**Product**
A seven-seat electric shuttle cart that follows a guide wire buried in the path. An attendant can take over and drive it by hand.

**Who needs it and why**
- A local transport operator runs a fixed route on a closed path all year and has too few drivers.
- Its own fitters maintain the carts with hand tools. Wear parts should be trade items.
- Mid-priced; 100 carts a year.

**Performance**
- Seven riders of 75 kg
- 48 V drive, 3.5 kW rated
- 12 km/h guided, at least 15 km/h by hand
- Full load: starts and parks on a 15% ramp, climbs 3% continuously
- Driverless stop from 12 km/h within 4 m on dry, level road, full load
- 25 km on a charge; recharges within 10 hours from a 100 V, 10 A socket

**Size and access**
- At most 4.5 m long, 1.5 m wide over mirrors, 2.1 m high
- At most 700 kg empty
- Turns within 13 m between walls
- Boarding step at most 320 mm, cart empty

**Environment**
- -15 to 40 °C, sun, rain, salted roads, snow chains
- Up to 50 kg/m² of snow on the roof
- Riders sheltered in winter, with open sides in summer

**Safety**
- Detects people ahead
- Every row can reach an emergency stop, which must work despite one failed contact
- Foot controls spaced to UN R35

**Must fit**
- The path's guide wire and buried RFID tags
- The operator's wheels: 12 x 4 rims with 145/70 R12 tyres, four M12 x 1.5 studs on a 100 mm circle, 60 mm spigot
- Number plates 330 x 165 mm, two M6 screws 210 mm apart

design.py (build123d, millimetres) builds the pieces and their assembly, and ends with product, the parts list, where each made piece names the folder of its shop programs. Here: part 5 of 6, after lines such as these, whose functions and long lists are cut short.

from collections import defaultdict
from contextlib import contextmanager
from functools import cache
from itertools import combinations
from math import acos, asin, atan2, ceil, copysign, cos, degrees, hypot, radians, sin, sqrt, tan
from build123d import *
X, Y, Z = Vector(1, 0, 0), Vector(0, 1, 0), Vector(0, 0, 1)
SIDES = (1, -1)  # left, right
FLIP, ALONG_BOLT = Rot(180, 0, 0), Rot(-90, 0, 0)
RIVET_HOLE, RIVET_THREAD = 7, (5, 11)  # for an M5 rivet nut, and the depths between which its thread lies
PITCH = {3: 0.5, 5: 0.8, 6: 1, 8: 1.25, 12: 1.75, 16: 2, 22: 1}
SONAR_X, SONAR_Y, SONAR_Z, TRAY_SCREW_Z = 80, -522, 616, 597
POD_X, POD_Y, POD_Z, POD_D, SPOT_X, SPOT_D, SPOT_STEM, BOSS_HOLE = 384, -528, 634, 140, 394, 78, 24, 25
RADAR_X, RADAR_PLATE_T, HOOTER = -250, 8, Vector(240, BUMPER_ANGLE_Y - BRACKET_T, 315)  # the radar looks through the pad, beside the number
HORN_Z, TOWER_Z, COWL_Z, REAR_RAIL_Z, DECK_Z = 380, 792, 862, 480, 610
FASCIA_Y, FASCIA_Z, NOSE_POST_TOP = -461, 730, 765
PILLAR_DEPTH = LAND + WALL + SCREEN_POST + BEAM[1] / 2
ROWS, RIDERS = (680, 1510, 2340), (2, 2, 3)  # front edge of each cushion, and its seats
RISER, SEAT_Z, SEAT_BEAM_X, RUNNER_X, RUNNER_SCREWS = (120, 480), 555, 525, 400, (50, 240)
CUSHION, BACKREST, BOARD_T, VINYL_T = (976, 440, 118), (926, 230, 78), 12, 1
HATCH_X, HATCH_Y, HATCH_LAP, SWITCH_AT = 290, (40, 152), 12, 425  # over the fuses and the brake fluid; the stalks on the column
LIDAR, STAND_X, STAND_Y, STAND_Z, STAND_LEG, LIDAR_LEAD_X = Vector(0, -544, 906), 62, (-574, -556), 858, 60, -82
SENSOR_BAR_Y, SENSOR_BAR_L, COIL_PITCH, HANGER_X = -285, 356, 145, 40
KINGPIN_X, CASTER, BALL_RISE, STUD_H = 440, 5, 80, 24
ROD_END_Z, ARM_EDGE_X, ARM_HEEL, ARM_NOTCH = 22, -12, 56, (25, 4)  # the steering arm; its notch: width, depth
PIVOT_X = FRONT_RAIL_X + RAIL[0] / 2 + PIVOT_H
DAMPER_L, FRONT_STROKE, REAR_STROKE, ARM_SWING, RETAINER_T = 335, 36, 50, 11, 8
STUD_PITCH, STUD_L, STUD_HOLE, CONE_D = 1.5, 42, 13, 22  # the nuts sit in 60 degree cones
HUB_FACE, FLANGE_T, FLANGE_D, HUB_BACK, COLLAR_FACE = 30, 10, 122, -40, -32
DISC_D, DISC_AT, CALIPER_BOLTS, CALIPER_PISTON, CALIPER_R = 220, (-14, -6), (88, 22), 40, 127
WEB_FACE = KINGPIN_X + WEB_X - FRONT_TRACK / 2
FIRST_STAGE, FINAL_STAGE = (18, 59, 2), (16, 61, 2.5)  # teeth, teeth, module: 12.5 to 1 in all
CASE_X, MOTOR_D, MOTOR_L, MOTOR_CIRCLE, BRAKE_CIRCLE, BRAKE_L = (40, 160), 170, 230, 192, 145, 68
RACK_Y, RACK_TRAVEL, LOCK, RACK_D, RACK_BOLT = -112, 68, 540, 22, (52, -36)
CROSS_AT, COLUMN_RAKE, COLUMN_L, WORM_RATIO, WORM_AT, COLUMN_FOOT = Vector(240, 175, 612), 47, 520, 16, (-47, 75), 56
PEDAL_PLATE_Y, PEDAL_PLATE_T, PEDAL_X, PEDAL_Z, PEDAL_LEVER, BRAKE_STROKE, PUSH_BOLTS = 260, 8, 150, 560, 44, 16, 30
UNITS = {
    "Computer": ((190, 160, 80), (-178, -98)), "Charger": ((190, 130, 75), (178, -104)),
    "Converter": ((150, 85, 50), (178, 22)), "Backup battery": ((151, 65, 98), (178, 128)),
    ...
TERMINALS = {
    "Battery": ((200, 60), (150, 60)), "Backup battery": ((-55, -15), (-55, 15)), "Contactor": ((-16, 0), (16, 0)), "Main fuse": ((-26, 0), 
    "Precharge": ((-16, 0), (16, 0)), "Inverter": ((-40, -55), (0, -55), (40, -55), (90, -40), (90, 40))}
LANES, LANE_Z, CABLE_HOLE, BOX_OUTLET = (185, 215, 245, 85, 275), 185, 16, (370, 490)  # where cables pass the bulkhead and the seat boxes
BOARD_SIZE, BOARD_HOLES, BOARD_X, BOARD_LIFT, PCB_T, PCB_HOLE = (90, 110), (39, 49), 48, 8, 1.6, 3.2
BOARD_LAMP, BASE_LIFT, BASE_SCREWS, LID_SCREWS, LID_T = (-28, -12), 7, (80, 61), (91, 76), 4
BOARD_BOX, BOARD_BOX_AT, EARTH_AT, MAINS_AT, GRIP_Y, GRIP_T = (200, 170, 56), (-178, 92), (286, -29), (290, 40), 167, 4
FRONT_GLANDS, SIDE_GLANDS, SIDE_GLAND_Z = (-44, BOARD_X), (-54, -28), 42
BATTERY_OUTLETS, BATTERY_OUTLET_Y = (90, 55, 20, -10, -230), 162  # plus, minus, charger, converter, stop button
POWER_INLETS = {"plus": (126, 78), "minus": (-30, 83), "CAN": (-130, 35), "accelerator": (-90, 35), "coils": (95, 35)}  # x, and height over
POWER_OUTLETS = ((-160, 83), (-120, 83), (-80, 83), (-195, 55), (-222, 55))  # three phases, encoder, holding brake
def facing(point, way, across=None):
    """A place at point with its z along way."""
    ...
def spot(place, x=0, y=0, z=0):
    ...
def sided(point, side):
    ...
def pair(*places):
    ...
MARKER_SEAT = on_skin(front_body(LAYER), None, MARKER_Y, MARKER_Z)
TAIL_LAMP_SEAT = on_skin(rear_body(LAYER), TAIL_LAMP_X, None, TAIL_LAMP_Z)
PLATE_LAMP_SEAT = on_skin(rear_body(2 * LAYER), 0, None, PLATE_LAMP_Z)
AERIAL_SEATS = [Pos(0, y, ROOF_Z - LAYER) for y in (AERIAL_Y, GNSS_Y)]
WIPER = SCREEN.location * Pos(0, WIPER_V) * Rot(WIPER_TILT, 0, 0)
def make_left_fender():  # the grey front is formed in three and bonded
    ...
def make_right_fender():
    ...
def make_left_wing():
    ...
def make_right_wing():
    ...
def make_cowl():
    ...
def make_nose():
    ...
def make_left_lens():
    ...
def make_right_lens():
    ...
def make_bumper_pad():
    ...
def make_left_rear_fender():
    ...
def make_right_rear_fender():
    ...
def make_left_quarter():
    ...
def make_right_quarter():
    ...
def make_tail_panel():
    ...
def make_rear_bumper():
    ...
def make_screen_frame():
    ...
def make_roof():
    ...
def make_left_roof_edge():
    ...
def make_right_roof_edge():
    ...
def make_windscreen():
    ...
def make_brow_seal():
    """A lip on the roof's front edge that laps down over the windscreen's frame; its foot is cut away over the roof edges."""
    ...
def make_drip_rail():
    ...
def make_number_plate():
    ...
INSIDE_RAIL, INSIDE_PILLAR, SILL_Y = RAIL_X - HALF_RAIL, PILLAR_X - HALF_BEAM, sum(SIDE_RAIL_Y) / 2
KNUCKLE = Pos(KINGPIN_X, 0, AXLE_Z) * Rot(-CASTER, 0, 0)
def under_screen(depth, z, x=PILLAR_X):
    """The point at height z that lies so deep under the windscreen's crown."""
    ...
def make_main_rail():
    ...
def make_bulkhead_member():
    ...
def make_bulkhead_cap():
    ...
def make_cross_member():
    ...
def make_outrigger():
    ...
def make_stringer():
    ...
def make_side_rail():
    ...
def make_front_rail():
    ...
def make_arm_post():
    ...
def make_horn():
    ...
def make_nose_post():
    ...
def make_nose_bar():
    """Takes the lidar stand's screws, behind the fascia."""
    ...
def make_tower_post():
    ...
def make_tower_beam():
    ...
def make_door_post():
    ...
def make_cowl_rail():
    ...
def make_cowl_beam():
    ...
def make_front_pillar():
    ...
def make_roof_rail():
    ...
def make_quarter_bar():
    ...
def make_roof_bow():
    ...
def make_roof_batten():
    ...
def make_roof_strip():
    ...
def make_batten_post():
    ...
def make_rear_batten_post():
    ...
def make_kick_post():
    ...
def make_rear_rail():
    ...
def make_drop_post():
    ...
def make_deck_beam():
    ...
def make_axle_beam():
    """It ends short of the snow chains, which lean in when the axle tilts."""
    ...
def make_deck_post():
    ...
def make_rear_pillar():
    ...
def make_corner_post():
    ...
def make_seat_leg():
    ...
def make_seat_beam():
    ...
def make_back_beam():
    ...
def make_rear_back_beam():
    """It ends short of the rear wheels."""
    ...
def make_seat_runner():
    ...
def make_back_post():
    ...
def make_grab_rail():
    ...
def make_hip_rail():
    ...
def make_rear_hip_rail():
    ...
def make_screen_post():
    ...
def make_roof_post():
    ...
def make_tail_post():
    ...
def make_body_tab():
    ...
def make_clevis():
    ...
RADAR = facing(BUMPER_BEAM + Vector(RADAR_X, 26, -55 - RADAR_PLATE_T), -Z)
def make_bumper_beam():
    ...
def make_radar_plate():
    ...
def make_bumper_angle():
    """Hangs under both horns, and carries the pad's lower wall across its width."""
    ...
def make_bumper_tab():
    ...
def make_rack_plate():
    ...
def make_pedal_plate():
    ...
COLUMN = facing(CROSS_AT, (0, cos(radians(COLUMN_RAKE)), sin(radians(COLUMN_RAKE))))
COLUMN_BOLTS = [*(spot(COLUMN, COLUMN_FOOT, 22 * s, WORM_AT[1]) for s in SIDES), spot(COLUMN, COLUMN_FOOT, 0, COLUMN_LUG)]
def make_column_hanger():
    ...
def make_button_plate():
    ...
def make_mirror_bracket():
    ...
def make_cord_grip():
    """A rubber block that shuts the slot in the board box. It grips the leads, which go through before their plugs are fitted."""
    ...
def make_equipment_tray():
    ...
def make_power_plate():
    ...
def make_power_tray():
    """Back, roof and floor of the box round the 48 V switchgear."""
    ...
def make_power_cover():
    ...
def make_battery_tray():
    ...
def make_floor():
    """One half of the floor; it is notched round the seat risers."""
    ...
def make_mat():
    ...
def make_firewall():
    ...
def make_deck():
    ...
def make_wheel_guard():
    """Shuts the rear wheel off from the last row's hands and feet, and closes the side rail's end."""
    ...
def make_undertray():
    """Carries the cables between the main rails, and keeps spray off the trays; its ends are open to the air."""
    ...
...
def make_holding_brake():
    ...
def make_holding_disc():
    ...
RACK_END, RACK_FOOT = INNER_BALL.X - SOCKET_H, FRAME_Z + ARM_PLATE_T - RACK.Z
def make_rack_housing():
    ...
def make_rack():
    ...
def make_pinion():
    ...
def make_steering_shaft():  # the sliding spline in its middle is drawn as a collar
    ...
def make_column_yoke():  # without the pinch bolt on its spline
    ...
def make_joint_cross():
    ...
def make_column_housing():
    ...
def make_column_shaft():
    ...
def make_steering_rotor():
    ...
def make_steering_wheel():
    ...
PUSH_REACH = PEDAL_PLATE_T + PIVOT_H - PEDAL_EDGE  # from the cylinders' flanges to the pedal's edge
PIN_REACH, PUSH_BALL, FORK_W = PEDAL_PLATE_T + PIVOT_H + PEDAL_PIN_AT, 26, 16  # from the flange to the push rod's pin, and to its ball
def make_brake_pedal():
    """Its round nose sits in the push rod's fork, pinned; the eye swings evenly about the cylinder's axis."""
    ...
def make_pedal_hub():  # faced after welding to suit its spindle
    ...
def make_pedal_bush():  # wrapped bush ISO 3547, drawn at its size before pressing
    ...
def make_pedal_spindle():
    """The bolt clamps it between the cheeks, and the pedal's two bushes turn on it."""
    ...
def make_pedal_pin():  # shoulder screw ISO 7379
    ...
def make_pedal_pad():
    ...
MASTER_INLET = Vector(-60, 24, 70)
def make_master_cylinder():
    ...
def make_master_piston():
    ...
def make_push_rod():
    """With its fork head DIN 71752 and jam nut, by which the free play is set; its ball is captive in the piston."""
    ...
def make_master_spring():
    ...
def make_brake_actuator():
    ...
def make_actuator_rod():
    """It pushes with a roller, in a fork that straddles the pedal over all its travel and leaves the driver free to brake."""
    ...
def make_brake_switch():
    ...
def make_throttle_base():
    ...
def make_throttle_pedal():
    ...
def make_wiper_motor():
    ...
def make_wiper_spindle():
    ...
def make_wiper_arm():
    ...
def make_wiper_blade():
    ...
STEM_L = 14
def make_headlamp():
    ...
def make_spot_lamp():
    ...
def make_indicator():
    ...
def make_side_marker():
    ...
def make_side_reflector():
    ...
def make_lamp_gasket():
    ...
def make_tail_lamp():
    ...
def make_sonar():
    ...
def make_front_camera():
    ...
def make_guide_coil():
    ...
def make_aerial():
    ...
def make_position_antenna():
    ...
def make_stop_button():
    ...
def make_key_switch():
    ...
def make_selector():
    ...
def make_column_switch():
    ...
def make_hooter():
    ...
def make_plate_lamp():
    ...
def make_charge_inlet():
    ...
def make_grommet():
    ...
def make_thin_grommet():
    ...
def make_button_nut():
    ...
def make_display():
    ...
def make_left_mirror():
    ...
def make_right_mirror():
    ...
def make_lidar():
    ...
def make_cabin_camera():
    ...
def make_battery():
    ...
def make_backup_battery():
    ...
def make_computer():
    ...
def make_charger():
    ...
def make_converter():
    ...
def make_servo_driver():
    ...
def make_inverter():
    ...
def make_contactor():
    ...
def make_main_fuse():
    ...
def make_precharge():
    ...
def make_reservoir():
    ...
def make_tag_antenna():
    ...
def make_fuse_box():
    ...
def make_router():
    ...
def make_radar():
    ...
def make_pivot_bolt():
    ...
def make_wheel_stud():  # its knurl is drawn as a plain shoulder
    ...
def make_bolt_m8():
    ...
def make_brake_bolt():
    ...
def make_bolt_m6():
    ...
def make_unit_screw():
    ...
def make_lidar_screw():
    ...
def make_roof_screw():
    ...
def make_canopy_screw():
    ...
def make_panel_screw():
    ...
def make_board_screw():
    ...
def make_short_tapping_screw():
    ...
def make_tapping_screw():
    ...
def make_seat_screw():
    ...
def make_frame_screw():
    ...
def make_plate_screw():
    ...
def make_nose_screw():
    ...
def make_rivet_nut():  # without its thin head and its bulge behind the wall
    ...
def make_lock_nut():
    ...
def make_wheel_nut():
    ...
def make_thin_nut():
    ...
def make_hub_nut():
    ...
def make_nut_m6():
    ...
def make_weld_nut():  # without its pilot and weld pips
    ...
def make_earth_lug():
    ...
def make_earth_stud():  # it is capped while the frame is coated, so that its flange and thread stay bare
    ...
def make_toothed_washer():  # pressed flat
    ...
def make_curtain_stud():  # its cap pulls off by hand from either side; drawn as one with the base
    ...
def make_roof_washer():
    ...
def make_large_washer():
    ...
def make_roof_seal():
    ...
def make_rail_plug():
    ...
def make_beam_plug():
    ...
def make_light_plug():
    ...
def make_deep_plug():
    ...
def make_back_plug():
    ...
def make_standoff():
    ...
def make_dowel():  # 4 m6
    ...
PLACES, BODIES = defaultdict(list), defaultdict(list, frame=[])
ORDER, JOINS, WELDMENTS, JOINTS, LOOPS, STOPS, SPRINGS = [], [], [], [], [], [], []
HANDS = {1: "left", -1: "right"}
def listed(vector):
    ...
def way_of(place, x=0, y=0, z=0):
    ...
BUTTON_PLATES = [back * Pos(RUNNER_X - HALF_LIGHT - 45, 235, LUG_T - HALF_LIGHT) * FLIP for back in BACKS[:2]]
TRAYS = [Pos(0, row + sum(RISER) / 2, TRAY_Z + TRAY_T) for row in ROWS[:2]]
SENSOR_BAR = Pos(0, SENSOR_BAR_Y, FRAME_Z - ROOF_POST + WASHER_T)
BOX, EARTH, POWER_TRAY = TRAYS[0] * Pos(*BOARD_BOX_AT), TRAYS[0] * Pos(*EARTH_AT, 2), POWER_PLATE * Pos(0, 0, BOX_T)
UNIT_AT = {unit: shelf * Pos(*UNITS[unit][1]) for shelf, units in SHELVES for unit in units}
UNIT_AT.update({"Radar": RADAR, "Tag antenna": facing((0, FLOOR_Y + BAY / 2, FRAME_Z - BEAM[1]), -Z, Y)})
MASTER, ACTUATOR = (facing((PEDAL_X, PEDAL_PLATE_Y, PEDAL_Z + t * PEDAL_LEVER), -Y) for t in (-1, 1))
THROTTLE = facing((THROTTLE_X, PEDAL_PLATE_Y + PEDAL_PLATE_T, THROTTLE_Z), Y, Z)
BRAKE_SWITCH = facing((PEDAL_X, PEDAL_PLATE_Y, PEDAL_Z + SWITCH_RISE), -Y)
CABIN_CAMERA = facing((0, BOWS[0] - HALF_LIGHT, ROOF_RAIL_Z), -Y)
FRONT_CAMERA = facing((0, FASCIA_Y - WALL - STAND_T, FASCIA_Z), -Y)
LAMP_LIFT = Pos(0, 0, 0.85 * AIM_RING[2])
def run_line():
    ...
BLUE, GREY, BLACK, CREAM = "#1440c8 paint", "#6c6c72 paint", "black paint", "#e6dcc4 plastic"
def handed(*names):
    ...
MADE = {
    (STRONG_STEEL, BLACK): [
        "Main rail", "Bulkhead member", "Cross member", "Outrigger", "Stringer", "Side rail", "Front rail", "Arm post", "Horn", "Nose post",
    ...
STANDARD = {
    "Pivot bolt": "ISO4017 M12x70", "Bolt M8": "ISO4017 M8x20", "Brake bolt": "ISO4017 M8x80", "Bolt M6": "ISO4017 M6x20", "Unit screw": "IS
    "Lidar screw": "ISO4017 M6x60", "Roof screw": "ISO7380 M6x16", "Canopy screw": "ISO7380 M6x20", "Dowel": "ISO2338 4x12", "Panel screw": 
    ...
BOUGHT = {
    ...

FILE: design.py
    "tie rod end 22 mm, M12": ("steel", "zinc steel", {"Rod end socket": 130, "Rod end stud": 80}),
    "steering rack and pinion, 136 mm stroke, with bellows": ("steel", BLACK, {"Rack housing": 1200, "Rack": 1400, "Pinion": 120}),
    "telescopic steering shaft with two universal joints": ("steel", "blackened steel", {"Steering shaft": 1000, "Joint cross": 60, "Column yoke": 150}),
    "power steering column, servo motor 12 V 250 W, 16:1 worm gearbox, torque and angle sensors": ("steel", BLACK, {"Column housing": 4200, "Column shaft": 1800, "Steering rotor": 900}),
    "steering wheel 358 mm": ("TPU", "black plastic", {"Steering wheel": 1300}),
    "hydraulic tandem brake master cylinder 19 mm with adjustable push rod": ("aluminium", "aluminium", {"Master cylinder": 380, "Master piston": 40, "Master spring": 10, "Push rod": 60}),
    "flanged plain bush 18 x 20 x 17, PTFE-lined": ("steel", "steel", {"Pedal bush": 9}),
    "shoulder screw ISO 7379 8 x 16, M6": ("steel", "blackened steel", {"Pedal pin": 13}),
    "brake pedal switch M12, inductive, 12 V": ("PBT-GF30", "black plastic", {"Brake switch": 25}),
    "linear actuator 12 V 120 W, 1500 N, 16 mm stroke, with roller fork": ("steel", "zinc steel", {"Brake actuator": 1100, "Actuator rod": 150}),
    "electronic accelerator pedal with return spring, 5 V": ("PA6-GF30", "black plastic", {"Throttle base": 130, "Throttle pedal": 130}),
    "hydraulic brake caliper 40 mm with pads": ("aluminium", "zinc steel", {"Caliper": 850}),
    "hydraulic brake caliper 27 mm with pads": ("aluminium", "zinc steel", {"Rear caliper": 800}),
    "alloy wheel 12 x 4, PCD 100": ("aluminium", "aluminium", {"Rim": 3700}),
    "tyre 145/70 R12": ("rubber", "black rubber", {"Tyre": 5000}),
    "snow chain 145/70 R12": ("steel", "zinc steel", {"Snow chain": 1100}),
    "wiper motor 12 V 30 W with pantograph spindles": ("steel", BLACK, {"Wiper motor": 1500, "Wiper spindle": 130}),
    "pantograph wiper arms 580 mm with blade 640 mm": ("steel", BLACK, {"Wiper arm": 220, "Wiper blade": 200}),
    "laminated windscreen 5 mm": ("glass", "clear", {"Windscreen": 9600}),
    "rubber grommet 16 mm, for 3.2 mm wall": ("rubber", "black rubber", {"Grommet": 2}),
    "rubber grommet 16 mm, for 1.5 mm wall": ("rubber", "black rubber", {"Thin grommet": 2}),
    "hexagon weld nut DIN 929 M6": ("steel", BLACK, {"Weld nut": 3}),
    "thin-head rivet nut M5, knurled": ("steel", "zinc steel", {"Rivet nut": 2}),
    "large washer ISO7093 M6, 18 x 1.6": ("steel", "blackened steel", {"Roof washer": 3}),
    "penny washer M6, 25 x 1.6": ("stainless steel 304", "stainless steel", {"Large washer": 6}),
    "EPDM sealing washer 6 x 25 x 2": ("rubber EPDM", "black rubber", {"Roof seal": 1}),
    "EPDM foam tape 16 x 8, adhesive on both sides": ("foam", "black rubber", {"Roof strip": 50}),
    "self-adhesive EPDM lip seal 76 x 2 with foot 20 x 3": ("rubber EPDM", "black rubber", {"Brow seal": 260}),
    "self-adhesive drip rail 12 x 9": ("PVC", "#c9cbd0 plastic", {"Drip rail": 95}),
    "self-adhesive side reflector 70 x 30": ("acrylic", "#e0502a plastic", {"Side reflector": 12}),
    "snow chain tensioner, rubber ring with five hooks": ("rubber", "#c83220 rubber", {"Chain tensioner": 130}),
    "open-ended coil zip No. 8, 1250 mm": ("fabric", "black fabric", {"Zip": 45}),
    "webbing strap 25 mm with ladder buckle": ("fabric", "#3a3d42 fabric", {"Curtain strap": 5}),
    "tube end plug 100 x 50": ("polyethylene", "black plastic", {"Rail plug": 28}),
    "tube end plug 40 x 40": ("polyethylene", "black plastic", {"Beam plug": 10}),
    "tube end plug 25 x 25": ("polyethylene", "black plastic", {"Light plug": 4}),
    "tube end plug 80 x 40": ("polyethylene", "black plastic", {"Deep plug": 19}),
    "tube end plug 40 x 25": ("polyethylene", "black plastic", {"Back plug": 6}),
    "ring terminal M6 for 2.5 mm2": ("copper", "zinc steel", {"Earth lug": 2}),
    "press stud 15 mm on an M5 screw base": ("brass", "blackened steel", {"Curtain stud": 5}),
    "keder cord 6 mm": ("PVC", "black plastic", {"Keder": 90}),
    "left folding door mirror": ("ABS", "black plastic", {"Left mirror": 480}),
    "right folding door mirror": ("ABS", "black plastic", {"Right mirror": 480}),
    "LED headlamp 12 V 15 W": ("aluminium", "chrome", {"Headlamp": 260}),
    "LED spot lamp 12 V 8 W": ("aluminium", "chrome", {"Spot lamp": 150}),
    "LED indicator 12 V 2 W": ("PC", "#f0a030 plastic", {"Indicator": 40}),
    "LED side repeater 12 V 1 W": ("PC", "#d8d8d0 plastic", {"Side marker": 22}),
    "LED tail, stop, turn and reversing lamp 12 V 7 W with reflector": ("PC", "#b01818 plastic", {"Tail lamp": 170}),
    "ultrasonic sensor 12 V": ("PC", "black plastic", {"Sonar": 30}),
    "Ethernet camera 12 V 2 W": ("aluminium", BLACK, {"Front camera": 90}),
    "stereo camera 12 V 4 W with bracket": ("ABS", "black plastic", {"Cabin camera": 520}),
    "16-line lidar 12 V 8 W": ("aluminium", "aluminium", {"Lidar": 830}),
    "77 GHz radar 12 V 4 W": ("PBT-GF30", "black plastic", {"Radar": 260}),
    "guide wire pick-up coil": ("PBT-GF30", "black plastic", {"Guide coil": 60}),
    "RFID tag antenna and reader 12 V 6 W": ("ABS", "black plastic", {"Tag antenna": 1300}),
    "LTE aerial": ("ABS", "black plastic", {"Aerial": 40}),
    "GNSS antenna": ("ABS", "white plastic", {"Position antenna": 90}),
    "emergency stop button 22 mm, 2 NC, 60 V 2 A": ("PA6", "#c81e1e plastic", {"Stop button": 55}),
    "key switch 22 mm, 2 poles, 60 V 2 A": ("zinc", "chrome", {"Key switch": 70}),
    "selector switch 22 mm, 3 positions: forward, neutral, reverse": ("PA6", "black plastic", {"Selector": 45}),
    "clamp-on column switch 12 V for lamps, indicators, wiper and horn": ("PA6", "black plastic", {"Column switch": 320}),
    "electric disc horn 12 V 3 A": ("steel", BLACK, {"Hooter": 170}),
    "LED number plate lamp 12 V 1 W": ("PC", "black plastic", {"Plate lamp": 30}),
    "brake fluid reservoir with cap": ("PP", "white plastic", {"Reservoir": 90}),
    "sealed mains inlet 22 mm, 3 poles, 250 V 16 A, with cap": ("PA6", "black plastic", {"Charge inlet": 45}),
    "sealed fuse and relay box 12 V 30 A with CAN": ("PA6-GF30", "black plastic", {"Fuse box": 420}),
    "sealed Ethernet router 12 V 8 W with LTE and GNSS": ("aluminium", BLACK, {"Router": 520}),
    "panel nut M22 x 1": ("PA6", "black plastic", {"Button nut": 2}),
    "8 inch touch display 12 V 6 W": ("ABS", "black plastic", {"Display": 560}),
    "lithium iron phosphate battery 51.2 V 100 Ah with protection, thermistors and 300 W heating film fed by the charger": ("aluminium", "#3a3d42 paint", {"Battery": 45000}),
    "backup module: sealed lead battery 12 V 7 Ah with isolating relay and outlets fused 60 A, 30 A and 7.5 A": ("ABS", "black plastic", {"Backup battery": 2300}),
    "sealed fanless computer 12 V 25 W": ("aluminium", BLACK, {"Computer": 2800}),
    "sealed charger 58 V 15 A with mains fuse, thermal cut-out and interlock contact": ("aluminium", "aluminium", {"Charger": 2600}),
    "DC converter 48 V to 12 V 50 A with enable input": ("aluminium", "aluminium", {"Converter": 1000}),
    "two-axis servo driver 12 V 50 A with CAN and safe torque off input": ("aluminium", "aluminium", {"Servo driver": 480}),
    "sealed traction inverter 48 V 275 A with 5 V throttle input": ("aluminium", "#3a3d42 paint", {"Inverter": 2900}),
    "sealed contactor 48 V 300 A with auxiliary contact, coil 12 V 12 W": ("PA6-GF30", "black plastic", {"Contactor": 480}),
    "sealed precharge relay 48 V with 22 ohm 50 W resistor, coil 12 V": ("aluminium", "aluminium", {"Precharge": 160}),
    "flanged enclosure IP66 200 x 170 x 60, supplied with its cut-outs": ("PC", "#c9cbd0 plastic", {"Board box": 290}),
    "clear lid with gasket for enclosure IP66 200 x 170": ("PC", "clear", {"Box lid": 160}),
    "cable gland M12, IP68": ("PA6", "black plastic", {"Cable gland": 4}),
    "flanged earth stud M6 x 14 for welding": ("steel", "zinc steel", {"Earth stud": 6}),
    "serrated lock washer DIN 6798 A 6.4": ("spring steel", "zinc steel", {"Toothed washer": 0.4}),
    "fuse 80 V 250 A in holder": ("PA6-GF30", "black plastic", {"Main fuse": 180})}


def thread(place, d, length, male=False, pitch=None):
    """A thread that runs from place along its -z."""
    return {"male": male, "d": d, "pitch": pitch or PITCH[d], "from": listed(place.position), "to": listed(spot(place, z=-length))}


def threads():
    stems = ("Hooter", "Plate lamp", "Indicator", "Side marker", "Tail lamp", "Sonar", "Front camera", "Guide coil", "Aerial", "Position antenna", "Display", *handed("mirror"))
    return {
        **dict.fromkeys(stems, [thread(Pos(), 12, STEM_L, True)]),
        **dict.fromkeys(("Stop button", "Key switch", "Selector", "Charge inlet"), [thread(Pos(), 22, 40, True)]),
        **dict.fromkeys(("Ball stud", "Rod end stud"), [thread(Pos(0, 0, 50), 12, 50 - STUD_H, True)]),
        "Damper eye": [thread(Pos(0, 0, RETAINER_AT + RETAINER_T - DAMPER_L) * FLIP, 12, 17)],
        **dict.fromkeys(("Front damper rod", "Rear damper rod"), [thread(Pos(0, 0, RETAINER_AT + RETAINER_T + 14), 12, 20, True)]),
        "Button nut": [thread(FLIP, 22, 6)],
        "Weld nut": [thread(FLIP, 6, 5)],
        "Wheel stud": [thread(Pos(0, 0, -FLANGE_T), 12, STUD_L - FLANGE_T, True, STUD_PITCH)],
        "Wheel nut": [thread(Pos(0, 0, 12), 12, 18, pitch=STUD_PITCH)],
        "Pedal pin": [thread(Pos(0, 0, -FORK_W), 6, 11, True)],
        "Brake switch": [thread(Pos(), 12, PUSH_REACH - 1.5, True)],
        "Cable gland": [thread(Pos(), 12, 10, True)],
        "Earth stud": [thread(Pos(0, 0, 16), 6, 14, True)],
        "Board box": [thread(Pos(*at, BOARD_BOX[2]), 5, 15) for at in four(*LID_SCREWS)] + [thread(Pos(*at, BASE_LIFT), 3, 6) for at in four(*BASE_SCREWS)],
        "Rivet nut": [thread(Pos(0, 0, -RIVET_THREAD[0]), 5, RIVET_THREAD[1] - RIVET_THREAD[0])],
        "Curtain stud": [thread(Pos(), 5, 7, True)],
        "Spot lamp": [thread(Pos(), 12, SPOT_STEM, True)],
        "Headlamp": [thread(at * FLIP, 6, 14) for at in AIM_SCREWS],
        "Ball socket": [thread(Pos(0, 0, -SOCKET_H), 12, 36 - SOCKET_H, True)],
        "Rod end socket": [thread(facing(X * -ROD_END_L, X), 12, 60 - ROD_END_L, True)],
        "Rack": [thread(facing(Z * s * RACK_END, Z * s), 12, 28) for s in SIDES],
        **dict.fromkeys(("Caliper", "Rear caliper"), [thread(Pos(CALIPER_BOLTS[0], s * CALIPER_BOLTS[1], WEB_FACE) * FLIP, 8, 16) for s in SIDES]),
        "Axle housing": [thread(MOTOR * at, 6, 14) for at in MOTOR_BOLTS],
        "Motor stator": [thread(Pos(0, 0, MOTOR_L) * at, 8, 16) for at in BRAKE_BOLTS],
        "Column housing": [thread(COLUMN.inverse() * facing(at, X), 8, 17) for at in COLUMN_BOLTS],
        "Column shaft": [thread(Pos(0, 0, COLUMN_L + 36), 12, 19, True)],
        "Lidar": [thread(FLIP, 6, 14)]}


def bill():
    pieces = {name: {"folder": name.lower().replace(" ", "_"), "material": material, "finish": finish} for (material, finish), names in MADE.items() for name in names}
    pieces.update({name: {"bought": size} for name, size in STANDARD.items()})
    for sold_as, (material, finish, parts) in BOUGHT.items():
        pieces.update({name: {"bought": sold_as, "material": material, "finish": finish, "grams": grams} for name, grams in parts.items()})
    for name, cut in threads().items():
        pieces[name]["threads"] = cut
    return pieces


SOLIDS = {}


def copies(name, piece):
    placed = [place * piece for place in PLACES[name]]
    SOLIDS.update({f"{name}-{k + 1}": solid for k, solid in enumerate(placed)})
    return placed


def seams():
    """The pieces of a weldment are welded wherever they meet."""
    for weldment in WELDMENTS:
        boxes = {copy: SOLIDS[copy].bounding_box(optimal=False).add(Vector(SOLIDS[copy].center()), 0.1) for copy in weldment}
        for a, b in combinations(weldment, 2):
            if not boxes[a].wrapped.IsOut(boxes[b].wrapped) and SOLIDS[a].distance_to(SOLIDS[b]) < 0.15:
                yield [a, b, "weld"]


def lead(d, *points, finish="black rubber", moving=None, riding=2, bowed=False):
    """A cable along straight runs with rounded corners; its last points ride on the moving body. If bowed, the corner before them is one wide, free bend."""
    points, through = [Vector(p) for p in points], []
    for k, p in enumerate(points):
        if bowed and k == len(points) - riding - 1:
            continue
        body = moving if moving and k >= len(points) - riding else "frame"
        ways = [(b - a).normalized() for a, b in zip(points[max(k - 1, 0):k + 1], points[max(k, 1):k + 2])]
        reach = max(3.2 * d * tan(radians(ways[0].get_angle(ways[-1]) / 2)), d) * (len(ways) - 1)
        through += [[body, listed(p + way * (sign * reach)), listed(way)] for way, sign in zip(ways, (-1, 1))]
    return {"d": d, "finish": finish, "through": through}


def tail(seat, stem=STEM_L, free=28):
    """The last run of a lead into a stem."""
    return spot(seat, z=-stem - free), spot(seat, z=-stem)


def under(x, depth=14, drop=34):
    """The first run of a lead out of the underside of the fuse box or the router."""
    start = Vector(x, UNIT_AT["Router"].position.Y + depth, TOWER_Z - UNITS["Router"][0][1] / 2)
    return start, start - Z * drop


def forward(x, depth, drop, y):
    """From there under the tower beam, toward the nose."""
    start, turn = under(x, depth, drop)
    return start, turn, Vector(x, y, turn.Z)


def inlet(name, v, z=LANE_Z):
    """From under the car up through the power box's floor."""
    end = spot(POWER_TRAY, POWER_INLETS[name][0], v, POWER_INLETS[name][1])
    return (end.X, 2480, z), (end.X, end.Y, z), end


def stud(unit, k):
    return spot(UNIT_AT[unit], *TERMINALS[unit][k], UNITS[unit][0][2] + 8)


def header(x, z=LANE_Z):
    """From a board's rear connector down through the tray."""
    start = spot(BOX, x - BOARD_BOX_AT[0], BOARD_SIZE[1] / 2, PLUG_Z)
    return start, start + Y * 20, (x, start.Y + 20, z)


OUTLETS = [spot(TRAYS[1], x, BATTERY_OUTLET_Y) for x in BATTERY_OUTLETS]


def traction_cables():
    plus, minus, fuse_in, fuse_out, relay_in, relay_out, bus_plus = (stud(unit, k) for unit, ks in (("Battery", (0, 1)), ("Main fuse", (1, 0)), ("Contactor", (1, 0)), ("Inverter", (3,))) for k in ks)
    motor, red, orange, (a, b) = Pos(AXLE) * MOTOR, "#b01818 rubber", "#e07818 rubber", OUTLETS[:2]
    yield lead(11, plus, (plus.X, fuse_in.Y, plus.Z + 8), fuse_in, finish=red)
    yield lead(11, fuse_out, (a.X, a.Y, fuse_out.Z), (a.X, a.Y, 178), (a.X, 2300, 178), *inlet("plus", UNITS["Contactor"][1][1], 178), finish=red)
    yield lead(11, relay_out, bus_plus, finish=red)
    yield lead(11, minus, (b.X, b.Y, minus.Z + 8), (b.X, b.Y, 178), (b.X, 2250, 178), *inlet("minus", TERMINALS["Inverter"][4][1], 178))
    for k, post in enumerate((relay_out, relay_in)):
        start = stud("Precharge", k)
        yield lead(4, start, (start.X, post.Y, start.Z), (post.X, post.Y, post.Z - 45 + 15 * k), post, finish=red)
    yield lead(4, spot(UNIT_AT["Contactor"], 28, 0, 25), spot(UNIT_AT["Precharge"], 0, -70, 25), spot(UNIT_AT["Precharge"], 0, -25, 25))
    for k, at in enumerate(reversed(MOTOR_STUDS)):
        a, b = stud("Inverter", k), spot(motor, *at) + Y * 3
        yield lead(10, a, a + Z * 130, b + Z * 130, b, finish=orange, moving="rear axle", riding=1)
    for (x, z), plug in zip(POWER_OUTLETS[3:], (spot(motor, -MOTOR_D / 2, 0, MOTOR_L - 12), spot(motor, -82.5, 0, MOTOR_L + 35))):
        a = spot(POWER_TRAY, x, -82.5, z)
        yield lead(5, a, a + Z * 70, (a.X, 2700, a.Z + 70), (plug.X, 2700, plug.Z), plug, moving="rear axle", riding=2)


def tray_cables():
    for unit, x, y, hole in (("Charger", 50, 50, OUTLETS[2]), ("Converter", 30, 20, OUTLETS[3])):
        a, end = spot(UNIT_AT[unit], -UNITS[unit][0][0] / 2, y, 30), spot(UNIT_AT["Battery"], hole.X, 135, 120)
        down = [(x, a.Y, a.Z), (x, 990, a.Z), (x, 990, 165)] if unit == "Charger" else [(x, a.Y, a.Z), (x, a.Y, 165)]
        yield lead(8, a, *down, (hole.X, hole.Y, 165), (hole.X, hole.Y, end.Z - 50), end)
    for k, finish in enumerate(("#b01818 rubber", "black rubber")):
        post, x = stud("Backup battery", k), 150 + 25 * k
        yield lead(6, (x, 1044.5, 270), (x, 1066, 290), (x, 1066, post.Z + 8), post, finish=finish)
        yield lead(6, post, (-20 * k, post.Y, post.Z), (-20 * k, 900, post.Z), (-20 * k, 900, 288), finish=finish)
    for x in FRONT_GLANDS:
        yield lead(5, spot(BOX, x, -BOARD_SIZE[1] / 2, PLUG_Z), spot(UNIT_AT["Computer"], x, 80, PLUG_Z))
    to_driver, to_battery = [(-22, 975, 270), (-22, 945, 270)], [(50, 1125, 320), (102.5, 1125, 320)]
    for x, y, onward in zip((-24, -72), SIDE_GLANDS, (to_driver, to_battery)):
        inside = ((x, -BOARD_SIZE[1] / 2, PLUG_Z), (x, -76, PLUG_Z), (x + 34, -72, SIDE_GLAND_Z), (60, y, SIDE_GLAND_Z), (156, y, SIDE_GLAND_Z))
        yield lead(5, *(spot(BOX, *point) for point in inside), *onward)
    yield lead(3, (210, 1075.5, 275), (210, 1044.5, 275))
    interlock = spot(UNIT_AT["Charger"], -UNITS["Charger"][0][0] / 2, -36, 56)
    yield lead(3, interlock, sided(interlock, -1))
    yield lead(3, spot(EARTH, -75, -10, 12), spot(EARTH, -75, 1, 12), spot(EARTH, -35, 0, 2.5), spot(EARTH, -18, 0, 2.5), finish="#8ab818 rubber")
    yield lead(5, *header(-110, 196), (-110, 740, 196), (-70, 715, 194), (-70, 685, 194))
    yield lead(5, *header(-130), *inlet("CAN", 82.5)[1:])
    yield lead(5, *header(-200, 200), (-200, 2100, 200), *inlet("coils", -5, 200))
    (x, z), hole = BOX_OUTLET, OUTLETS[4]
    starts = ([*header(-216, 170), (-25, 1130, 170), (-25, 1130, z), (x - 90, 1100, z), (x, 1100, z)], [*header(hole.X), (hole.X, hole.Y, LANE_Z), (hole.X, hole.Y, z), (x - 90, 1940, z), (x, 1940, z)])
    for start, row, plate_at in zip(starts, ROWS, BUTTON_PLATES):
        free, end = tail(plate_at * Pos(-15, 11, -28) * Rot(90, 0, 0), 0, 50)
        yield lead(4, *start, (x, row + RISER[1] + 22, z), (x, row + RISER[1] + 22, 620), free, end)

def trunk_cables():
    """From the front seat through the bulkhead."""
    left, right = LANES, [-x for x in LANES]
    for d, start, x, rise, box_x in ((6, [*header(-248), (right[2], 800, LANE_Z)], right[2], 690, 45), (7, [(102.5, 1095, 300), (10, 1095, 300), (10, 1095, 172), (right[1], 950, 172), (right[1], 800, LANE_Z)], right[1], 670, 55),
                                     (6, [(-83, 945, 290), (-45, 945, 290), (-30, 985, 290), (-30, 985, 160), (right[4], 850, 160), (right[4], 700, LANE_Z)], right[4], 710, -70)):
        yield lead(d, *start, (x, 270, LANE_Z), (x, 200, rise), *under(box_x, 38, TOWER_Z - 40 - rise)[::-1])
    coils = [tail(SENSOR_BAR * Pos(k * COIL_PITCH, 0, 16) * FLIP, 0) for k in (-1, 0, 1)]
    for k, (free, end) in enumerate(coils):
        x = right[0] + 4 * (k - 1)
        yield lead(3.5, *header(-162 + 8 * k), (x, 700, LANE_Z), (x, 290, LANE_Z), (x, 290, 290 - 6 * k), (-75 + 5 * k, 200, 290 - 6 * k), (-75 + 5 * k, 60, 235), (-75 + 5 * k, -220, 235), free, end)
    motor, mains = spot(COLUMN, -120, WORM_AT[0], WORM_AT[1] - 38), spot(TRAYS[0], *MAINS_AT)
    yield lead(8, (0, 945, 275), (0, 985, 275), (0, 985, 155), (left[1], 850, 155), (left[1], 700, LANE_Z), (left[1], 290, LANE_Z), (left[1] + 50, 160, 540), (left[1] + 50, 110, 640), motor + way_of(COLUMN, z=-50), motor)
    yield lead(6, (20, 945, 275), (20, 975, 275), (20, 975, 175), (left[0], 850, 175), (left[0], 700, LANE_Z), (left[0], 230, LANE_Z), (left[0] + 20, 245, 500), spot(ACTUATOR, 60, 0, 45), spot(ACTUATOR, 18, 0, 45))
    yield lead(7, (left[2], 941, 310), (left[2], 975, 310), mains + Z * 70, mains - Z * 49, (left[2], 900, 197), (left[2], 700, LANE_Z), (left[2], 295, LANE_Z), (330, 215, 620), *tail(DASH_FACE * Pos(DASH_FITTINGS["Charge inlet"][0], 0), 40))
    yield lead(4, spot(THROTTLE, -22, 0, 9), spot(THROTTLE, -45, 0, 9), (-70, 277, 440), (-70, 230, 400), (left[3], 230, 290), (left[3], 230, LANE_Z), (left[3], 390, LANE_Z), (115, 425, LANE_Z),
               (115, 2100, LANE_Z), *inlet("accelerator", 82.5, 195))
    for k, seat in enumerate(pair(TAIL_LAMP_SEAT)):
        x, z = -286 - 6 * k, LANE_Z + 2.6 * SIDES[k]
        to_rear = [(right[3], 200, 560), (right[3], 260 + 6 * k, z), (right[3], 390, z), (-115, 425, z), (-115, 1200, z), (x, 1500, z), (x, 2520, z)]
        yield lead(5, *under(65 + 8 * k, 38, 100), *to_rear, (x, 2520, 515), (x, 3365, 515), (x, 3365, 680), *tail(seat))
    yield lead(3, *tail(TAIL_LAMP_SEAT)[::-1], (0, 3362, 700), *tail(PLATE_LAMP_SEAT, free=16))


def front_cables():
    for s in SIDES:
        for k, seat in enumerate((LAMP_SEATS["Headlamp"] * LAMP_LIFT, LAMP_SEATS["Indicator"], SPOT_SEAT, MARKER_SEAT)):
            round_post = [(s * 300, -125, 705 + 6 * k), *([(s * 400, -270, 740)] if k < 3 else [])]
            yield lead(4, *forward(75 + s * (33 - 6 * k), 10, 47 - 6 * k, -125), *round_post, *tail(pair(seat)[s < 0], *((SPOT_STEM, 80) if seat is SPOT_SEAT else (STEM_L, 22))))
        yield lead(4, *forward(75 + s * 20, 18, 56, -340), *tail(SONAR_TRAY * Pos(s * SONAR_X, 0), free=70))
    yield lead(5, *forward(72, 10, 30, -200), *tail(WIPER * Pos(20, 0), 75, 40))
    radar = spot(RADAR, 0, -15, 28)
    yield lead(4, *forward(65, 18, 62, -230), (RADAR_X, -420, 400), (RADAR_X, -525, 400), (RADAR_X, -525, radar.Z), radar)
    yield lead(4, *forward(85, 18, 62, -230), *tail(facing(HOOTER, -Y), free=70))
    for x, name in ((81, "Stop button"), (88, "Key switch"), (95, "Selector")):
        yield lead(4, *under(x, 38, 25), (x, 115, 727), (x, 200, 790), *tail(DASH_FACE * Pos(DASH_FITTINGS[name][0], 0), 40))
    yield lead(5, *under(175, 38, 25), (175, 115, 727), (215, 190, 785), spot(COLUMN, 0, -24, 200), spot(COLUMN, 0, -24, SWITCH_AT))
    yield lead(4, *under(PEDAL_X, 38, TOWER_Z - 40 - BRAKE_SWITCH.position.Z), spot(BRAKE_SWITCH, z=18))
    yield lead(5, *under(-100, 38, 25), (-100, 130, 727), *tail(DASH_FACE * Pos(DASH_FITTINGS["Display"][0], 0)))
    yield lead(5, spot(UNIT_AT["Fuse box"], -75, -25, 27), spot(UNIT_AT["Router"], 75, -25, 27))
    yield lead(5, *forward(-50, 14, 30, -150), *tail(FRONT_CAMERA))
    x = LIDAR_LEAD_X
    yield lead(6, *forward(x, 14, TOWER_Z - 40 - FASCIA_Z, -580), (x - 10, -560, LIDAR.Z + 9), LIDAR + Vector(-51.5, 0, 9))
    ends = ([(-400, 530, 1560), (-60, 470, 1525), spot(CABIN_CAMERA, -60, -85, 145)], *([(-370 - 30 * k, 520, 1655), (-370 - 30 * k, seat.position.Y - 300, 1655), *tail(seat)] for k, seat in enumerate(AERIAL_SEATS)))
    for k, end in enumerate(ends):
        y = -233 - 10 * k
        yield lead(4, *forward(-106 + 7 * k, 14, 36, y), (-370, y, 850), *(under_screen(PILLAR_DEPTH - 8 * k, z, 4 - INSIDE_PILLAR) for z in (915, 1540)), *end)


def brake_pipes():
    tank, feed = spot(UNIT_AT["Reservoir"], 0, 30, 28), spot(MASTER, *MASTER_INLET)
    yield lead(10, tank, tank - Z * 90, feed + Z * 60, feed)
    for k, (s, hand) in enumerate(HANDS.items()):
        port, hose = spot(MASTER, 0, -16, 95 - 15 * k), tail(FRONT_HUBS[k] * Pos(110, 0, WEB_FACE), 0, 50)
        tie = sided(spot(KNUCKLE, 14, 0, ROD_END_Z - STUD_H + 4), s)  # the hose leaves the steering arm close to the kingpin's axis
        yield lead(5, port, (port.X, port.Y, 430), (s * PIVOT_X, port.Y - 20, 425), *((s * PIVOT_X, y, 270) for y in (140, tie.Y)), tie, *hose, moving=hand + " knuckle", riding=3, bowed=True)
        port, hose, x = spot(MASTER, 0, -16, 65 - 15 * k), tail(Pos(AXLE) * REAR_HUBS[k] * Pos(110, 0, WEB_FACE), 0, 70), LANES[-1] + 3 * s
        crossing = [(x, 2540, 165), (-x, 2590, 165)] if s < 0 else []
        yield lead(5, port, (port.X, port.Y, 460 + 10 * k), (x, 240 + 10 * k, 440), (x, 295, 300), (x, 295, LANE_Z), (x, 2400, LANE_Z), *crossing, (s * x, 2700, 230), *hose, moving="rear axle")


if __name__ == "__main__":
    run_line()
    assembly = Compound(children=[
        *copies("Bulkhead member", make_bulkhead_member()),  # Bulkhead member
        *copies("Main rail", make_main_rail()),  # Main rail
        *copies("Cross member", make_cross_member()),  # Cross member
        *copies("Outrigger", make_outrigger()),  # Outrigger
        *copies("Stringer", make_stringer()),  # Stringer
        *copies("Side rail", make_side_rail()),  # Side rail
        *copies("Bulkhead cap", make_bulkhead_cap()),  # Bulkhead cap
        *copies("Equipment tray", make_equipment_tray()),  # Equipment tray
        *copies("Battery tray", make_battery_tray()),  # Battery tray
        *copies("Weld nut", make_weld_nut()),  # Weld nut
        *copies("Earth stud", make_earth_stud()),  # Earth stud
        *copies("Body tab", make_body_tab()),  # Body tab
        *copies("Front rail", make_front_rail()),  # Front rail
        *copies("Rack plate", make_rack_plate()),  # Rack plate
        *copies("Roof post", make_roof_post()),  # Roof post
        *copies("Arm post", make_arm_post()),  # Arm post
        *copies("Horn", make_horn()),  # Horn
        *copies("Bumper beam", make_bumper_beam()),  # Bumper beam
        *copies("Bumper angle", make_bumper_angle()),  # Bumper angle
        *copies("Bumper tab", make_bumper_tab()),  # Bumper tab
        *copies("Radar plate", make_radar_plate()),  # Radar plate
        *copies("Pedal plate", make_pedal_plate()),  # Pedal plate
        *copies("Nose post", make_nose_post()),  # Nose post
        *copies("Nose bar", make_nose_bar()),  # Nose bar
        *copies("Tower post", make_tower_post()),  # Tower post
        *copies("Tower beam", make_tower_beam()),  # Tower beam
        *copies("Door post", make_door_post()),  # Door post
        *copies("Cowl rail", make_cowl_rail()),  # Cowl rail
        *copies("Cowl beam", make_cowl_beam()),  # Cowl beam
        *copies("Column hanger", make_column_hanger()),  # Column hanger
        *copies("Dash bracket", make_dash_bracket()),  # Dash bracket
        *copies("Mirror bracket", make_mirror_bracket()),  # Mirror bracket
        *copies("Kick post", make_kick_post()),  # Kick post
        *copies("Rear rail", make_rear_rail()),  # Rear rail
        *copies("Tail post", make_tail_post()),  # Tail post
        *copies("Drop post", make_drop_post()),  # Drop post
        *copies("Axle beam", make_axle_beam()),  # Axle beam
        *copies("Deck post", make_deck_post()),  # Deck post
        *copies("Deck beam", make_deck_beam()),  # Deck beam
        *copies("Deck", make_deck()),  # Deck
        *copies("Clevis", make_clevis()),  # Clevis
        *copies("Seat leg", make_seat_leg()),  # Seat leg
        *copies("Seat beam", make_seat_beam()),  # Seat beam
        *copies("Back beam", make_back_beam()),  # Back beam
        *copies("Rear back beam", make_rear_back_beam()),  # Rear back beam
        *copies("Seat runner", make_seat_runner()),  # Seat runner
        *copies("Wheel guard", make_wheel_guard()),  # Wheel guard
        *copies("Hip rail", make_hip_rail()),  # Hip rail
        *copies("Back post", make_back_post()),  # Back post
        *copies("Grab rail", make_grab_rail()),  # Grab rail
        *copies("Button plate", make_button_plate()),  # Button plate
        *copies("Rear pillar", make_rear_pillar()),  # Rear pillar
        *copies("Rear hip rail", make_rear_hip_rail()),  # Rear hip rail
        *copies("Corner post", make_corner_post()),  # Corner post
        *copies("Front pillar", make_front_pillar()),  # Front pillar
        *copies("Quarter bar", make_quarter_bar()),  # Quarter bar
        *copies("Roof rail", make_roof_rail()),  # Roof rail
        *copies("Roof bow", make_roof_bow()),  # Roof bow
        *copies("Batten post", make_batten_post()),  # Batten post
        *copies("Rear batten post", make_rear_batten_post()),  # Rear batten post
        *copies("Roof batten", make_roof_batten()),  # Roof batten
        *copies("Screen post", make_screen_post()),  # Screen post
        *copies("Rail plug", make_rail_plug()),  # Rail plug
        *copies("Beam plug", make_beam_plug()),  # Beam plug
        *copies("Light plug", make_light_plug()),  # Light plug
        *copies("Deep plug", make_deep_plug()),  # Deep plug
        *copies("Back plug", make_back_plug()),  # Back plug
        *copies("Grommet", make_grommet()),  # Grommet
        *copies("Rivet nut", make_rivet_nut()),  # Rivet nut
        *copies("Power plate", make_power_plate()),  # Power plate
        *copies("Power tray", make_power_tray()),  # Power tray
        *copies("Thin grommet", make_thin_grommet()),  # Thin grommet
        *copies("Inverter", make_inverter()),  # Inverter
        *copies("Unit screw", make_unit_screw()),  # Unit screw
        *copies("Contactor", make_contactor()),  # Contactor
        *copies("Precharge", make_precharge()),  # Precharge
        *copies("Plate screw", make_plate_screw()),  # Plate screw
        *copies("Rack housing", make_rack_housing()),  # Rack housing
        *copies("Rack", make_rack()),  # Rack
        *copies("Pinion", make_pinion()),  # Pinion
        *copies("Bolt M8", make_bolt_m8()),  # Bolt M8
        *copies("Ball socket", make_ball_socket()),  # Ball socket
        *copies("Ball stud", make_ball_stud()),  # Ball stud
        *copies("Thin nut", make_thin_nut()),  # Thin nut
        *copies("Tie rod", make_tie_rod()),  # Tie rod
        *copies("Rod end socket", make_rod_end_socket()),  # Rod end socket
        *copies("Rod end stud", make_rod_end_stud()),  # Rod end stud
        *copies("Wishbone plate", make_wishbone_plate()),  # Wishbone plate
        *copies("Wishbone", make_wishbone()),  # Wishbone
        *copies("Sleeve", make_sleeve()),  # Sleeve
        *copies("Bush shell", make_bush_shell()),  # Bush shell
        *copies("Bush core", make_bush_core()),  # Bush core
        *copies("Pivot bolt", make_pivot_bolt()),  # Pivot bolt
        *copies("Lock nut", make_lock_nut()),  # Lock nut
        *copies("Knuckle", make_knuckle()),  # Knuckle
        *copies("Steering arm", make_steering_arm()),  # Steering arm
        *copies("Stub axle", make_stub_axle()),  # Stub axle
        *copies("Front damper", make_front_damper()),  # Front damper
        *copies("Front damper rod", make_front_damper_rod()),  # Front damper rod
        *copies("Bump stop", make_bump_stop()),  # Bump stop
        *copies("Front spring", make_front_spring()),  # Front spring
        *copies("Spring retainer", make_spring_retainer()),  # Spring retainer
        *copies("Damper eye", make_damper_eye()),  # Damper eye
        *copies("Hub", make_hub()),  # Hub
        *copies("Wheel stud", make_wheel_stud()),  # Wheel stud
        *copies("Outer ring", make_outer_ring()),  # Outer ring
        *copies("Inner ring", make_inner_ring()),  # Inner ring
        *copies("Hub seal", make_hub_seal()),  # Hub seal
        *copies("Bearing spacer", make_bearing_spacer()),  # Bearing spacer
        *copies("Hub washer", make_hub_washer()),  # Hub washer
        *copies("Hub nut", make_hub_nut()),  # Hub nut
        *copies("Grease cap", make_grease_cap()),  # Grease cap
        *copies("Brake disc", make_brake_disc()),  # Brake disc
        *copies("Caliper", make_caliper()),  # Caliper
        *copies("Axle housing", make_axle_housing()),  # Axle housing
        *copies("Differential", make_differential()),  # Differential
        *copies("Lay gear", make_lay_gear()),  # Lay gear
        *copies("Input gear", make_input_gear()),  # Input gear
        *copies("Left half shaft", make_left_half_shaft()),  # Left half shaft
        *copies("Right half shaft", make_right_half_shaft()),  # Right half shaft
        *copies("Motor stator", make_motor_stator()),  # Motor stator
        *copies("Motor rotor", make_motor_rotor()),  # Motor rotor
        *copies("Bolt M6", make_bolt_m6()),  # Bolt M6
        *copies("Holding brake", make_holding_brake()),  # Holding brake
        *copies("Holding disc", make_holding_disc()),  # Holding disc
        *copies("Brake bolt", make_brake_bolt()),  # Brake bolt
        *copies("Rear caliper", make_rear_caliper()),  # Rear caliper
        *copies("Rear damper", make_rear_damper()),  # Rear damper
        *copies("Rear damper rod", make_rear_damper_rod()),  # Rear damper rod
        *copies("Road spring", make_road_spring()),  # Road spring
        *copies("Trailing link", make_trailing_link()),  # Trailing link
        *copies("Lateral rod", make_lateral_rod()),  # Lateral rod
        *copies("Computer", make_computer()),  # Computer
        *copies("Charger", make_charger()),  # Charger
        *copies("Converter", make_converter()),  # Converter
        *copies("Backup battery", make_backup_battery()),  # Backup battery
        *copies("Servo driver", make_servo_driver()),  # Servo driver
        *copies("Main fuse", make_main_fuse()),  # Main fuse
        *copies("Battery", make_battery()),  # Battery
        *copies("Fuse box", make_fuse_box()),  # Fuse box
        *copies("Frame screw", make_frame_screw()),  # Frame screw
        *copies("Router", make_router()),  # Router
        *copies("Reservoir", make_reservoir()),  # Reservoir
        *copies("Radar", make_radar()),  # Radar
        *copies("Tag antenna", make_tag_antenna()),  # Tag antenna
        *copies("Short tapping screw", make_short_tapping_screw()),  # Short tapping screw
        *copies("Power cover", make_power_cover()),  # Power cover
        *copies("Earth lug", make_earth_lug()),  # Earth lug
        *copies("Toothed washer", make_toothed_washer()),  # Toothed washer
        *copies("Nut M6", make_nut_m6()),  # Nut M6
        *copies("Board box", make_board_box()),  # Board box
        *copies("Cord grip", make_cord_grip()),  # Cord grip
        *copies("Cable gland", make_cable_gland()),  # Cable gland
        *copies("Board base", make_board_base()),  # Board base
        *copies("Standoff", make_standoff()),  # Standoff
        *copies("Guide board", make_guide_board()),  # Guide board
        *copies("Board screw", make_board_screw()),  # Board screw
        *copies("Safety board", make_safety_board()),  # Safety board
        *copies("Box lid", make_box_lid()),  # Box lid
        *copies("Sensor bar", make_sensor_bar()),  # Sensor bar
        *copies("Guide coil", make_guide_coil()),  # Guide coil
        *copies("Roof screw", make_roof_screw()),  # Roof screw
        *copies("Stop button", make_stop_button()),  # Stop button
        *copies("Button nut", make_button_nut()),  # Button nut
        *copies("Hooter", make_hooter()),  # Hooter
        *copies("Firewall", make_firewall()),  # Firewall
        *copies("Floor", make_floor()),  # Floor
        *copies("Undertray", make_undertray()),  # Undertray
        *copies("Mat", make_mat()),  # Mat
        *copies("Brake pedal", make_brake_pedal()),  # Brake pedal
        *copies("Pedal pad", make_pedal_pad()),  # Pedal pad
        *copies("Pedal hub", make_pedal_hub()),  # Pedal hub
        *copies("Pedal bush", make_pedal_bush()),  # Pedal bush
        *copies("Pedal spindle", make_pedal_spindle()),  # Pedal spindle
        *copies("Master cylinder", make_master_cylinder()),  # Master cylinder
        *copies("Master piston", make_master_piston()),  # Master piston
        *copies("Master spring", make_master_spring()),  # Master spring
        *copies("Push rod", make_push_rod()),  # Push rod
        *copies("Pedal pin", make_pedal_pin()),  # Pedal pin
        *copies("Brake switch", make_brake_switch()),  # Brake switch
        *copies("Throttle base", make_throttle_base()),  # Throttle base
        *copies("Throttle pedal", make_throttle_pedal()),  # Throttle pedal
        *copies("Steering shaft", make_steering_shaft()),  # Steering shaft
        *copies("Joint cross", make_joint_cross()),  # Joint cross
        *copies("Column yoke", make_column_yoke()),  # Column yoke
        *copies("Brake actuator", make_brake_actuator()),  # Brake actuator
        *copies("Actuator rod", make_actuator_rod()),  # Actuator rod
        *copies("Column housing", make_column_housing()),  # Column housing
        *copies("Column shaft", make_column_shaft()),  # Column shaft
        *copies("Steering rotor", make_steering_rotor()),  # Steering rotor
        *copies("Dashboard", make_dashboard()),  # Dashboard
        *copies("Key switch", make_key_switch()),  # Key switch
        *copies("Selector", make_selector()),  # Selector
        *copies("Charge inlet", make_charge_inlet()),  # Charge inlet
        *copies("Display", make_display()),  # Display
        *copies("Wiper motor", make_wiper_motor()),  # Wiper motor
        *copies("Wiper spindle", make_wiper_spindle()),  # Wiper spindle
        *copies("Route board", make_route_board()),  # Route board
        *copies("Cabin camera", make_cabin_camera()),  # Cabin camera
        *copies("Cushion board", make_cushion_board()),  # Cushion board
        *copies("Cushion foam", make_cushion_foam()),  # Cushion foam
        *copies("Cushion cover", make_cushion_cover()),  # Cushion cover
        *copies("Backrest board", make_backrest_board()),  # Backrest board
        *copies("Backrest foam", make_backrest_foam()),  # Backrest foam
        *copies("Backrest cover", make_backrest_cover()),  # Backrest cover
        *copies("Seat screw", make_seat_screw()),  # Seat screw
        *copies("Seat box", make_seat_box()),  # Seat box
        *copies("Service hatch", make_service_hatch()),  # Service hatch
        *copies("Column switch", make_column_switch()),  # Column switch
        *copies("Steering wheel", make_steering_wheel()),  # Steering wheel
        *copies("Quarter frame", make_quarter_frame()),  # Quarter frame
        *copies("Quarter light", make_quarter_light()),  # Quarter light
        *copies("Keder", make_keder()),  # Keder
        *copies("Front border", make_front_border()),  # Front border
        *copies("Front curtain", make_front_curtain()),  # Front curtain
        *copies("Curtain strap", make_curtain_strap()),  # Curtain strap
        *copies("Middle border", make_middle_border()),  # Middle border
        *copies("Middle curtain", make_middle_curtain()),  # Middle curtain
        *copies("Rear border", make_rear_border()),  # Rear border
        *copies("Rear curtain", make_rear_curtain()),  # Rear curtain
        *copies("Zip", make_zip()),  # Zip
        *copies("Curtain track", make_curtain_track()),  # Curtain track
        *copies("Tapping screw", make_tapping_screw()),  # Tapping screw
        *copies("Curtain stud", make_curtain_stud()),  # Curtain stud
        *copies("Back border", make_back_border()),  # Back border
        *copies("Back curtain", make_back_curtain()),  # Back curtain
        *copies("Fascia", make_fascia()),  # Fascia
        *copies("Apron", make_apron()),  # Apron
        *copies("Nose", make_nose()),  # Nose
        *copies("Sonar tray", make_sonar_tray()),  # Sonar tray
        *copies("Sonar", make_sonar()),  # Sonar
        *copies("Left fender", make_left_fender()),  # Left fender
        *copies("Right fender", make_right_fender()),  # Right fender
        *copies("Side marker", make_side_marker()),  # Side marker
        *copies("Left lens", make_left_lens()),  # Left lens
        *copies("Right lens", make_right_lens()),  # Right lens
        *copies("Left wing", make_left_wing()),  # Left wing
        *copies("Right wing", make_right_wing()),  # Right wing
        *copies("Left pod", make_left_pod()),  # Left pod
        *copies("Right pod", make_right_pod()),  # Right pod
        *copies("Spot lamp", make_spot_lamp()),  # Spot lamp
        *copies("Cowl", make_cowl()),  # Cowl
        *copies("Nose screw", make_nose_screw()),  # Nose screw
        *copies("Left bucket", make_left_bucket()),  # Left bucket
        *copies("Indicator", make_indicator()),  # Indicator
        *copies("Aiming ring", make_aiming_ring()),  # Aiming ring
        *copies("Headlamp", make_headlamp()),  # Headlamp
        *copies("Lamp bracket", make_lamp_bracket()),  # Lamp bracket
        *copies("Right bucket", make_right_bucket()),  # Right bucket
        *copies("Bumper pad", make_bumper_pad()),  # Bumper pad
        *copies("Roof washer", make_roof_washer()),  # Roof washer
        *copies("Large washer", make_large_washer()),  # Large washer
        *copies("Number plate", make_number_plate()),  # Number plate
        *copies("Rear bumper", make_rear_bumper()),  # Rear bumper
        *copies("Left rear fender", make_left_rear_fender()),  # Left rear fender
        *copies("Right rear fender", make_right_rear_fender()),  # Right rear fender
        *copies("Tail panel", make_tail_panel()),  # Tail panel
        *copies("Left quarter", make_left_quarter()),  # Left quarter
        *copies("Right quarter", make_right_quarter()),  # Right quarter
        *copies("Lamp gasket", make_lamp_gasket()),  # Lamp gasket
        *copies("Tail lamp", make_tail_lamp()),  # Tail lamp
        *copies("Plate lamp", make_plate_lamp()),  # Plate lamp
        *copies("Rear light", make_rear_light()),  # Rear light
        *copies("Panel screw", make_panel_screw()),  # Panel screw
        *copies("Sill", make_sill()),  # Sill
        *copies("Sill cap", make_sill_cap()),  # Sill cap
        *copies("Side reflector", make_side_reflector()),  # Side reflector
        *copies("Left mirror", make_left_mirror()),  # Left mirror
        *copies("Right mirror", make_right_mirror()),  # Right mirror
        *copies("Screen frame", make_screen_frame()),  # Screen frame
        *copies("Windscreen", make_windscreen()),  # Windscreen
        *copies("Roof strip", make_roof_strip()),  # Roof strip
        *copies("Roof", make_roof()),  # Roof
        *copies("Left roof edge", make_left_roof_edge()),  # Left roof edge
        *copies("Right roof edge", make_right_roof_edge()),  # Right roof edge
        *copies("Brow seal", make_brow_seal()),  # Brow seal
        *copies("Drip rail", make_drip_rail()),  # Drip rail
        *copies("Aerial", make_aerial()),  # Aerial
        *copies("Position antenna", make_position_antenna()),  # Position antenna
        *copies("Roof seal", make_roof_seal()),  # Roof seal
        *copies("Canopy screw", make_canopy_screw()),  # Canopy screw
        *copies("Wiper arm", make_wiper_arm()),  # Wiper arm
        *copies("Wiper blade", make_wiper_blade()),  # Wiper blade
        *copies("Lidar stand", make_lidar_stand()),  # Lidar stand
        *copies("Stand foot", make_stand_foot()),  # Stand foot
        *copies("Lidar base", make_lidar_base()),  # Lidar base
        *copies("Dowel", make_dowel()),  # Dowel
        *copies("Lidar", make_lidar()),  # Lidar
        *copies("Lidar screw", make_lidar_screw()),  # Lidar screw
        *copies("Front camera", make_front_camera()),  # Front camera
        *copies("Rim", make_rim()),  # Rim
        *copies("Tyre", make_tyre()),  # Tyre
        *copies("Wheel nut", make_wheel_nut()),  # Wheel nut
        *copies("Snow chain", make_snow_chain()),  # Snow chain
        *copies("Chain tensioner", make_chain_tensioner()),  # Chain tensioner
    ])
    wheels = [f"{hand} {axle} wheel" for axle in ("front", "rear") for hand in HANDS.values()]
    dampers = [wheel.replace("wheel", "damper rod") for wheel in wheels]
    product = {
        "name": "Seven-seat autonomous electric shuttle",
        "yearly": 100,
        "pieces": bill(),
        "bodies": dict(BODIES),
        "joins": [*seams(), *JOINS],
        "joints": JOINTS,
        "loops": LOOPS,
        "stops": STOPS,
        "springs": SPRINGS,
        "couples": [
            # Straight running: in a bend the differential lets the two wheels differ
            *({"follows": wheel, "drive": "differential", "ratio": 1, "between": [shaft + "-1", "Differential-1"], "unit": True} for wheel, shaft in zip(wheels[2:], handed("half shaft"))),
            {"follows": "lay shaft", "drive": "differential", "ratio": -FINAL_STAGE[1] / FINAL_STAGE[0], "between": ["Lay gear-1", "Differential-1"], "unit": True},
            {"follows": "traction rotor", "drive": "lay shaft", "ratio": -FIRST_STAGE[1] / FIRST_STAGE[0], "between": ["Input gear-1", "Lay gear-1"], "unit": True},
            {"follows": "steering rotor", "drive": "steering", "ratio": WORM_RATIO, "between": ["Steering rotor-1", "Column shaft-1"], "unit": True},
            {"follows": "rack", "drive": "pinion", "ratio": RACK_TRAVEL / LOCK, "between": ["Rack-1", "Pinion-1"], "unit": True}],
        "followers": [
            {"joint": "brake pedal", "between": ["Brake pedal-1", "Actuator rod-1"], "toward": -1},
            {"joint": "master piston", "between": ["Push rod-1", "Brake pedal-1"], "toward": -1}],
        "drives": [
            {"joint": "differential", "by": ["Motor stator-1", "Motor rotor-1"], "rated": 170, "peak": 620, "speed": 1200, "brake": True},
            {"joint": "steering", "by": ["Column housing-1", "Steering rotor-1"], "rated": 30, "peak": 45, "speed": 360},
            {"joint": "brake actuator", "by": ["Brake actuator-1", "Actuator rod-1"], "rated": 1100, "peak": 1500, "speed": 55},
            {"joint": "wiper", "by": ["Wiper motor-1", "Wiper spindle-1"], "rated": 6, "peak": 20, "speed": 110}],
        "rolls": {"along": [0, -1, 0], "wheels": [[wheel, f"Tyre-{k + 1}", f"Snow chain-{k + 1}"] for k, wheel in enumerate(wheels)], "driven_by": wheels[2]},
        "tools": [{"on": f"Cushion board-{k + 1}", "at": [0, row + CUSHION[1] / 2, SEAT_Z + CUSHION[2]], "payload_kg": 75 * n} for k, (row, n) in enumerate(zip(ROWS, RIDERS))],
        "carries": [{"on": [f"Cushion board-{k + 1}"], "newtons": 750 * n} for k, n in enumerate(RIDERS)],
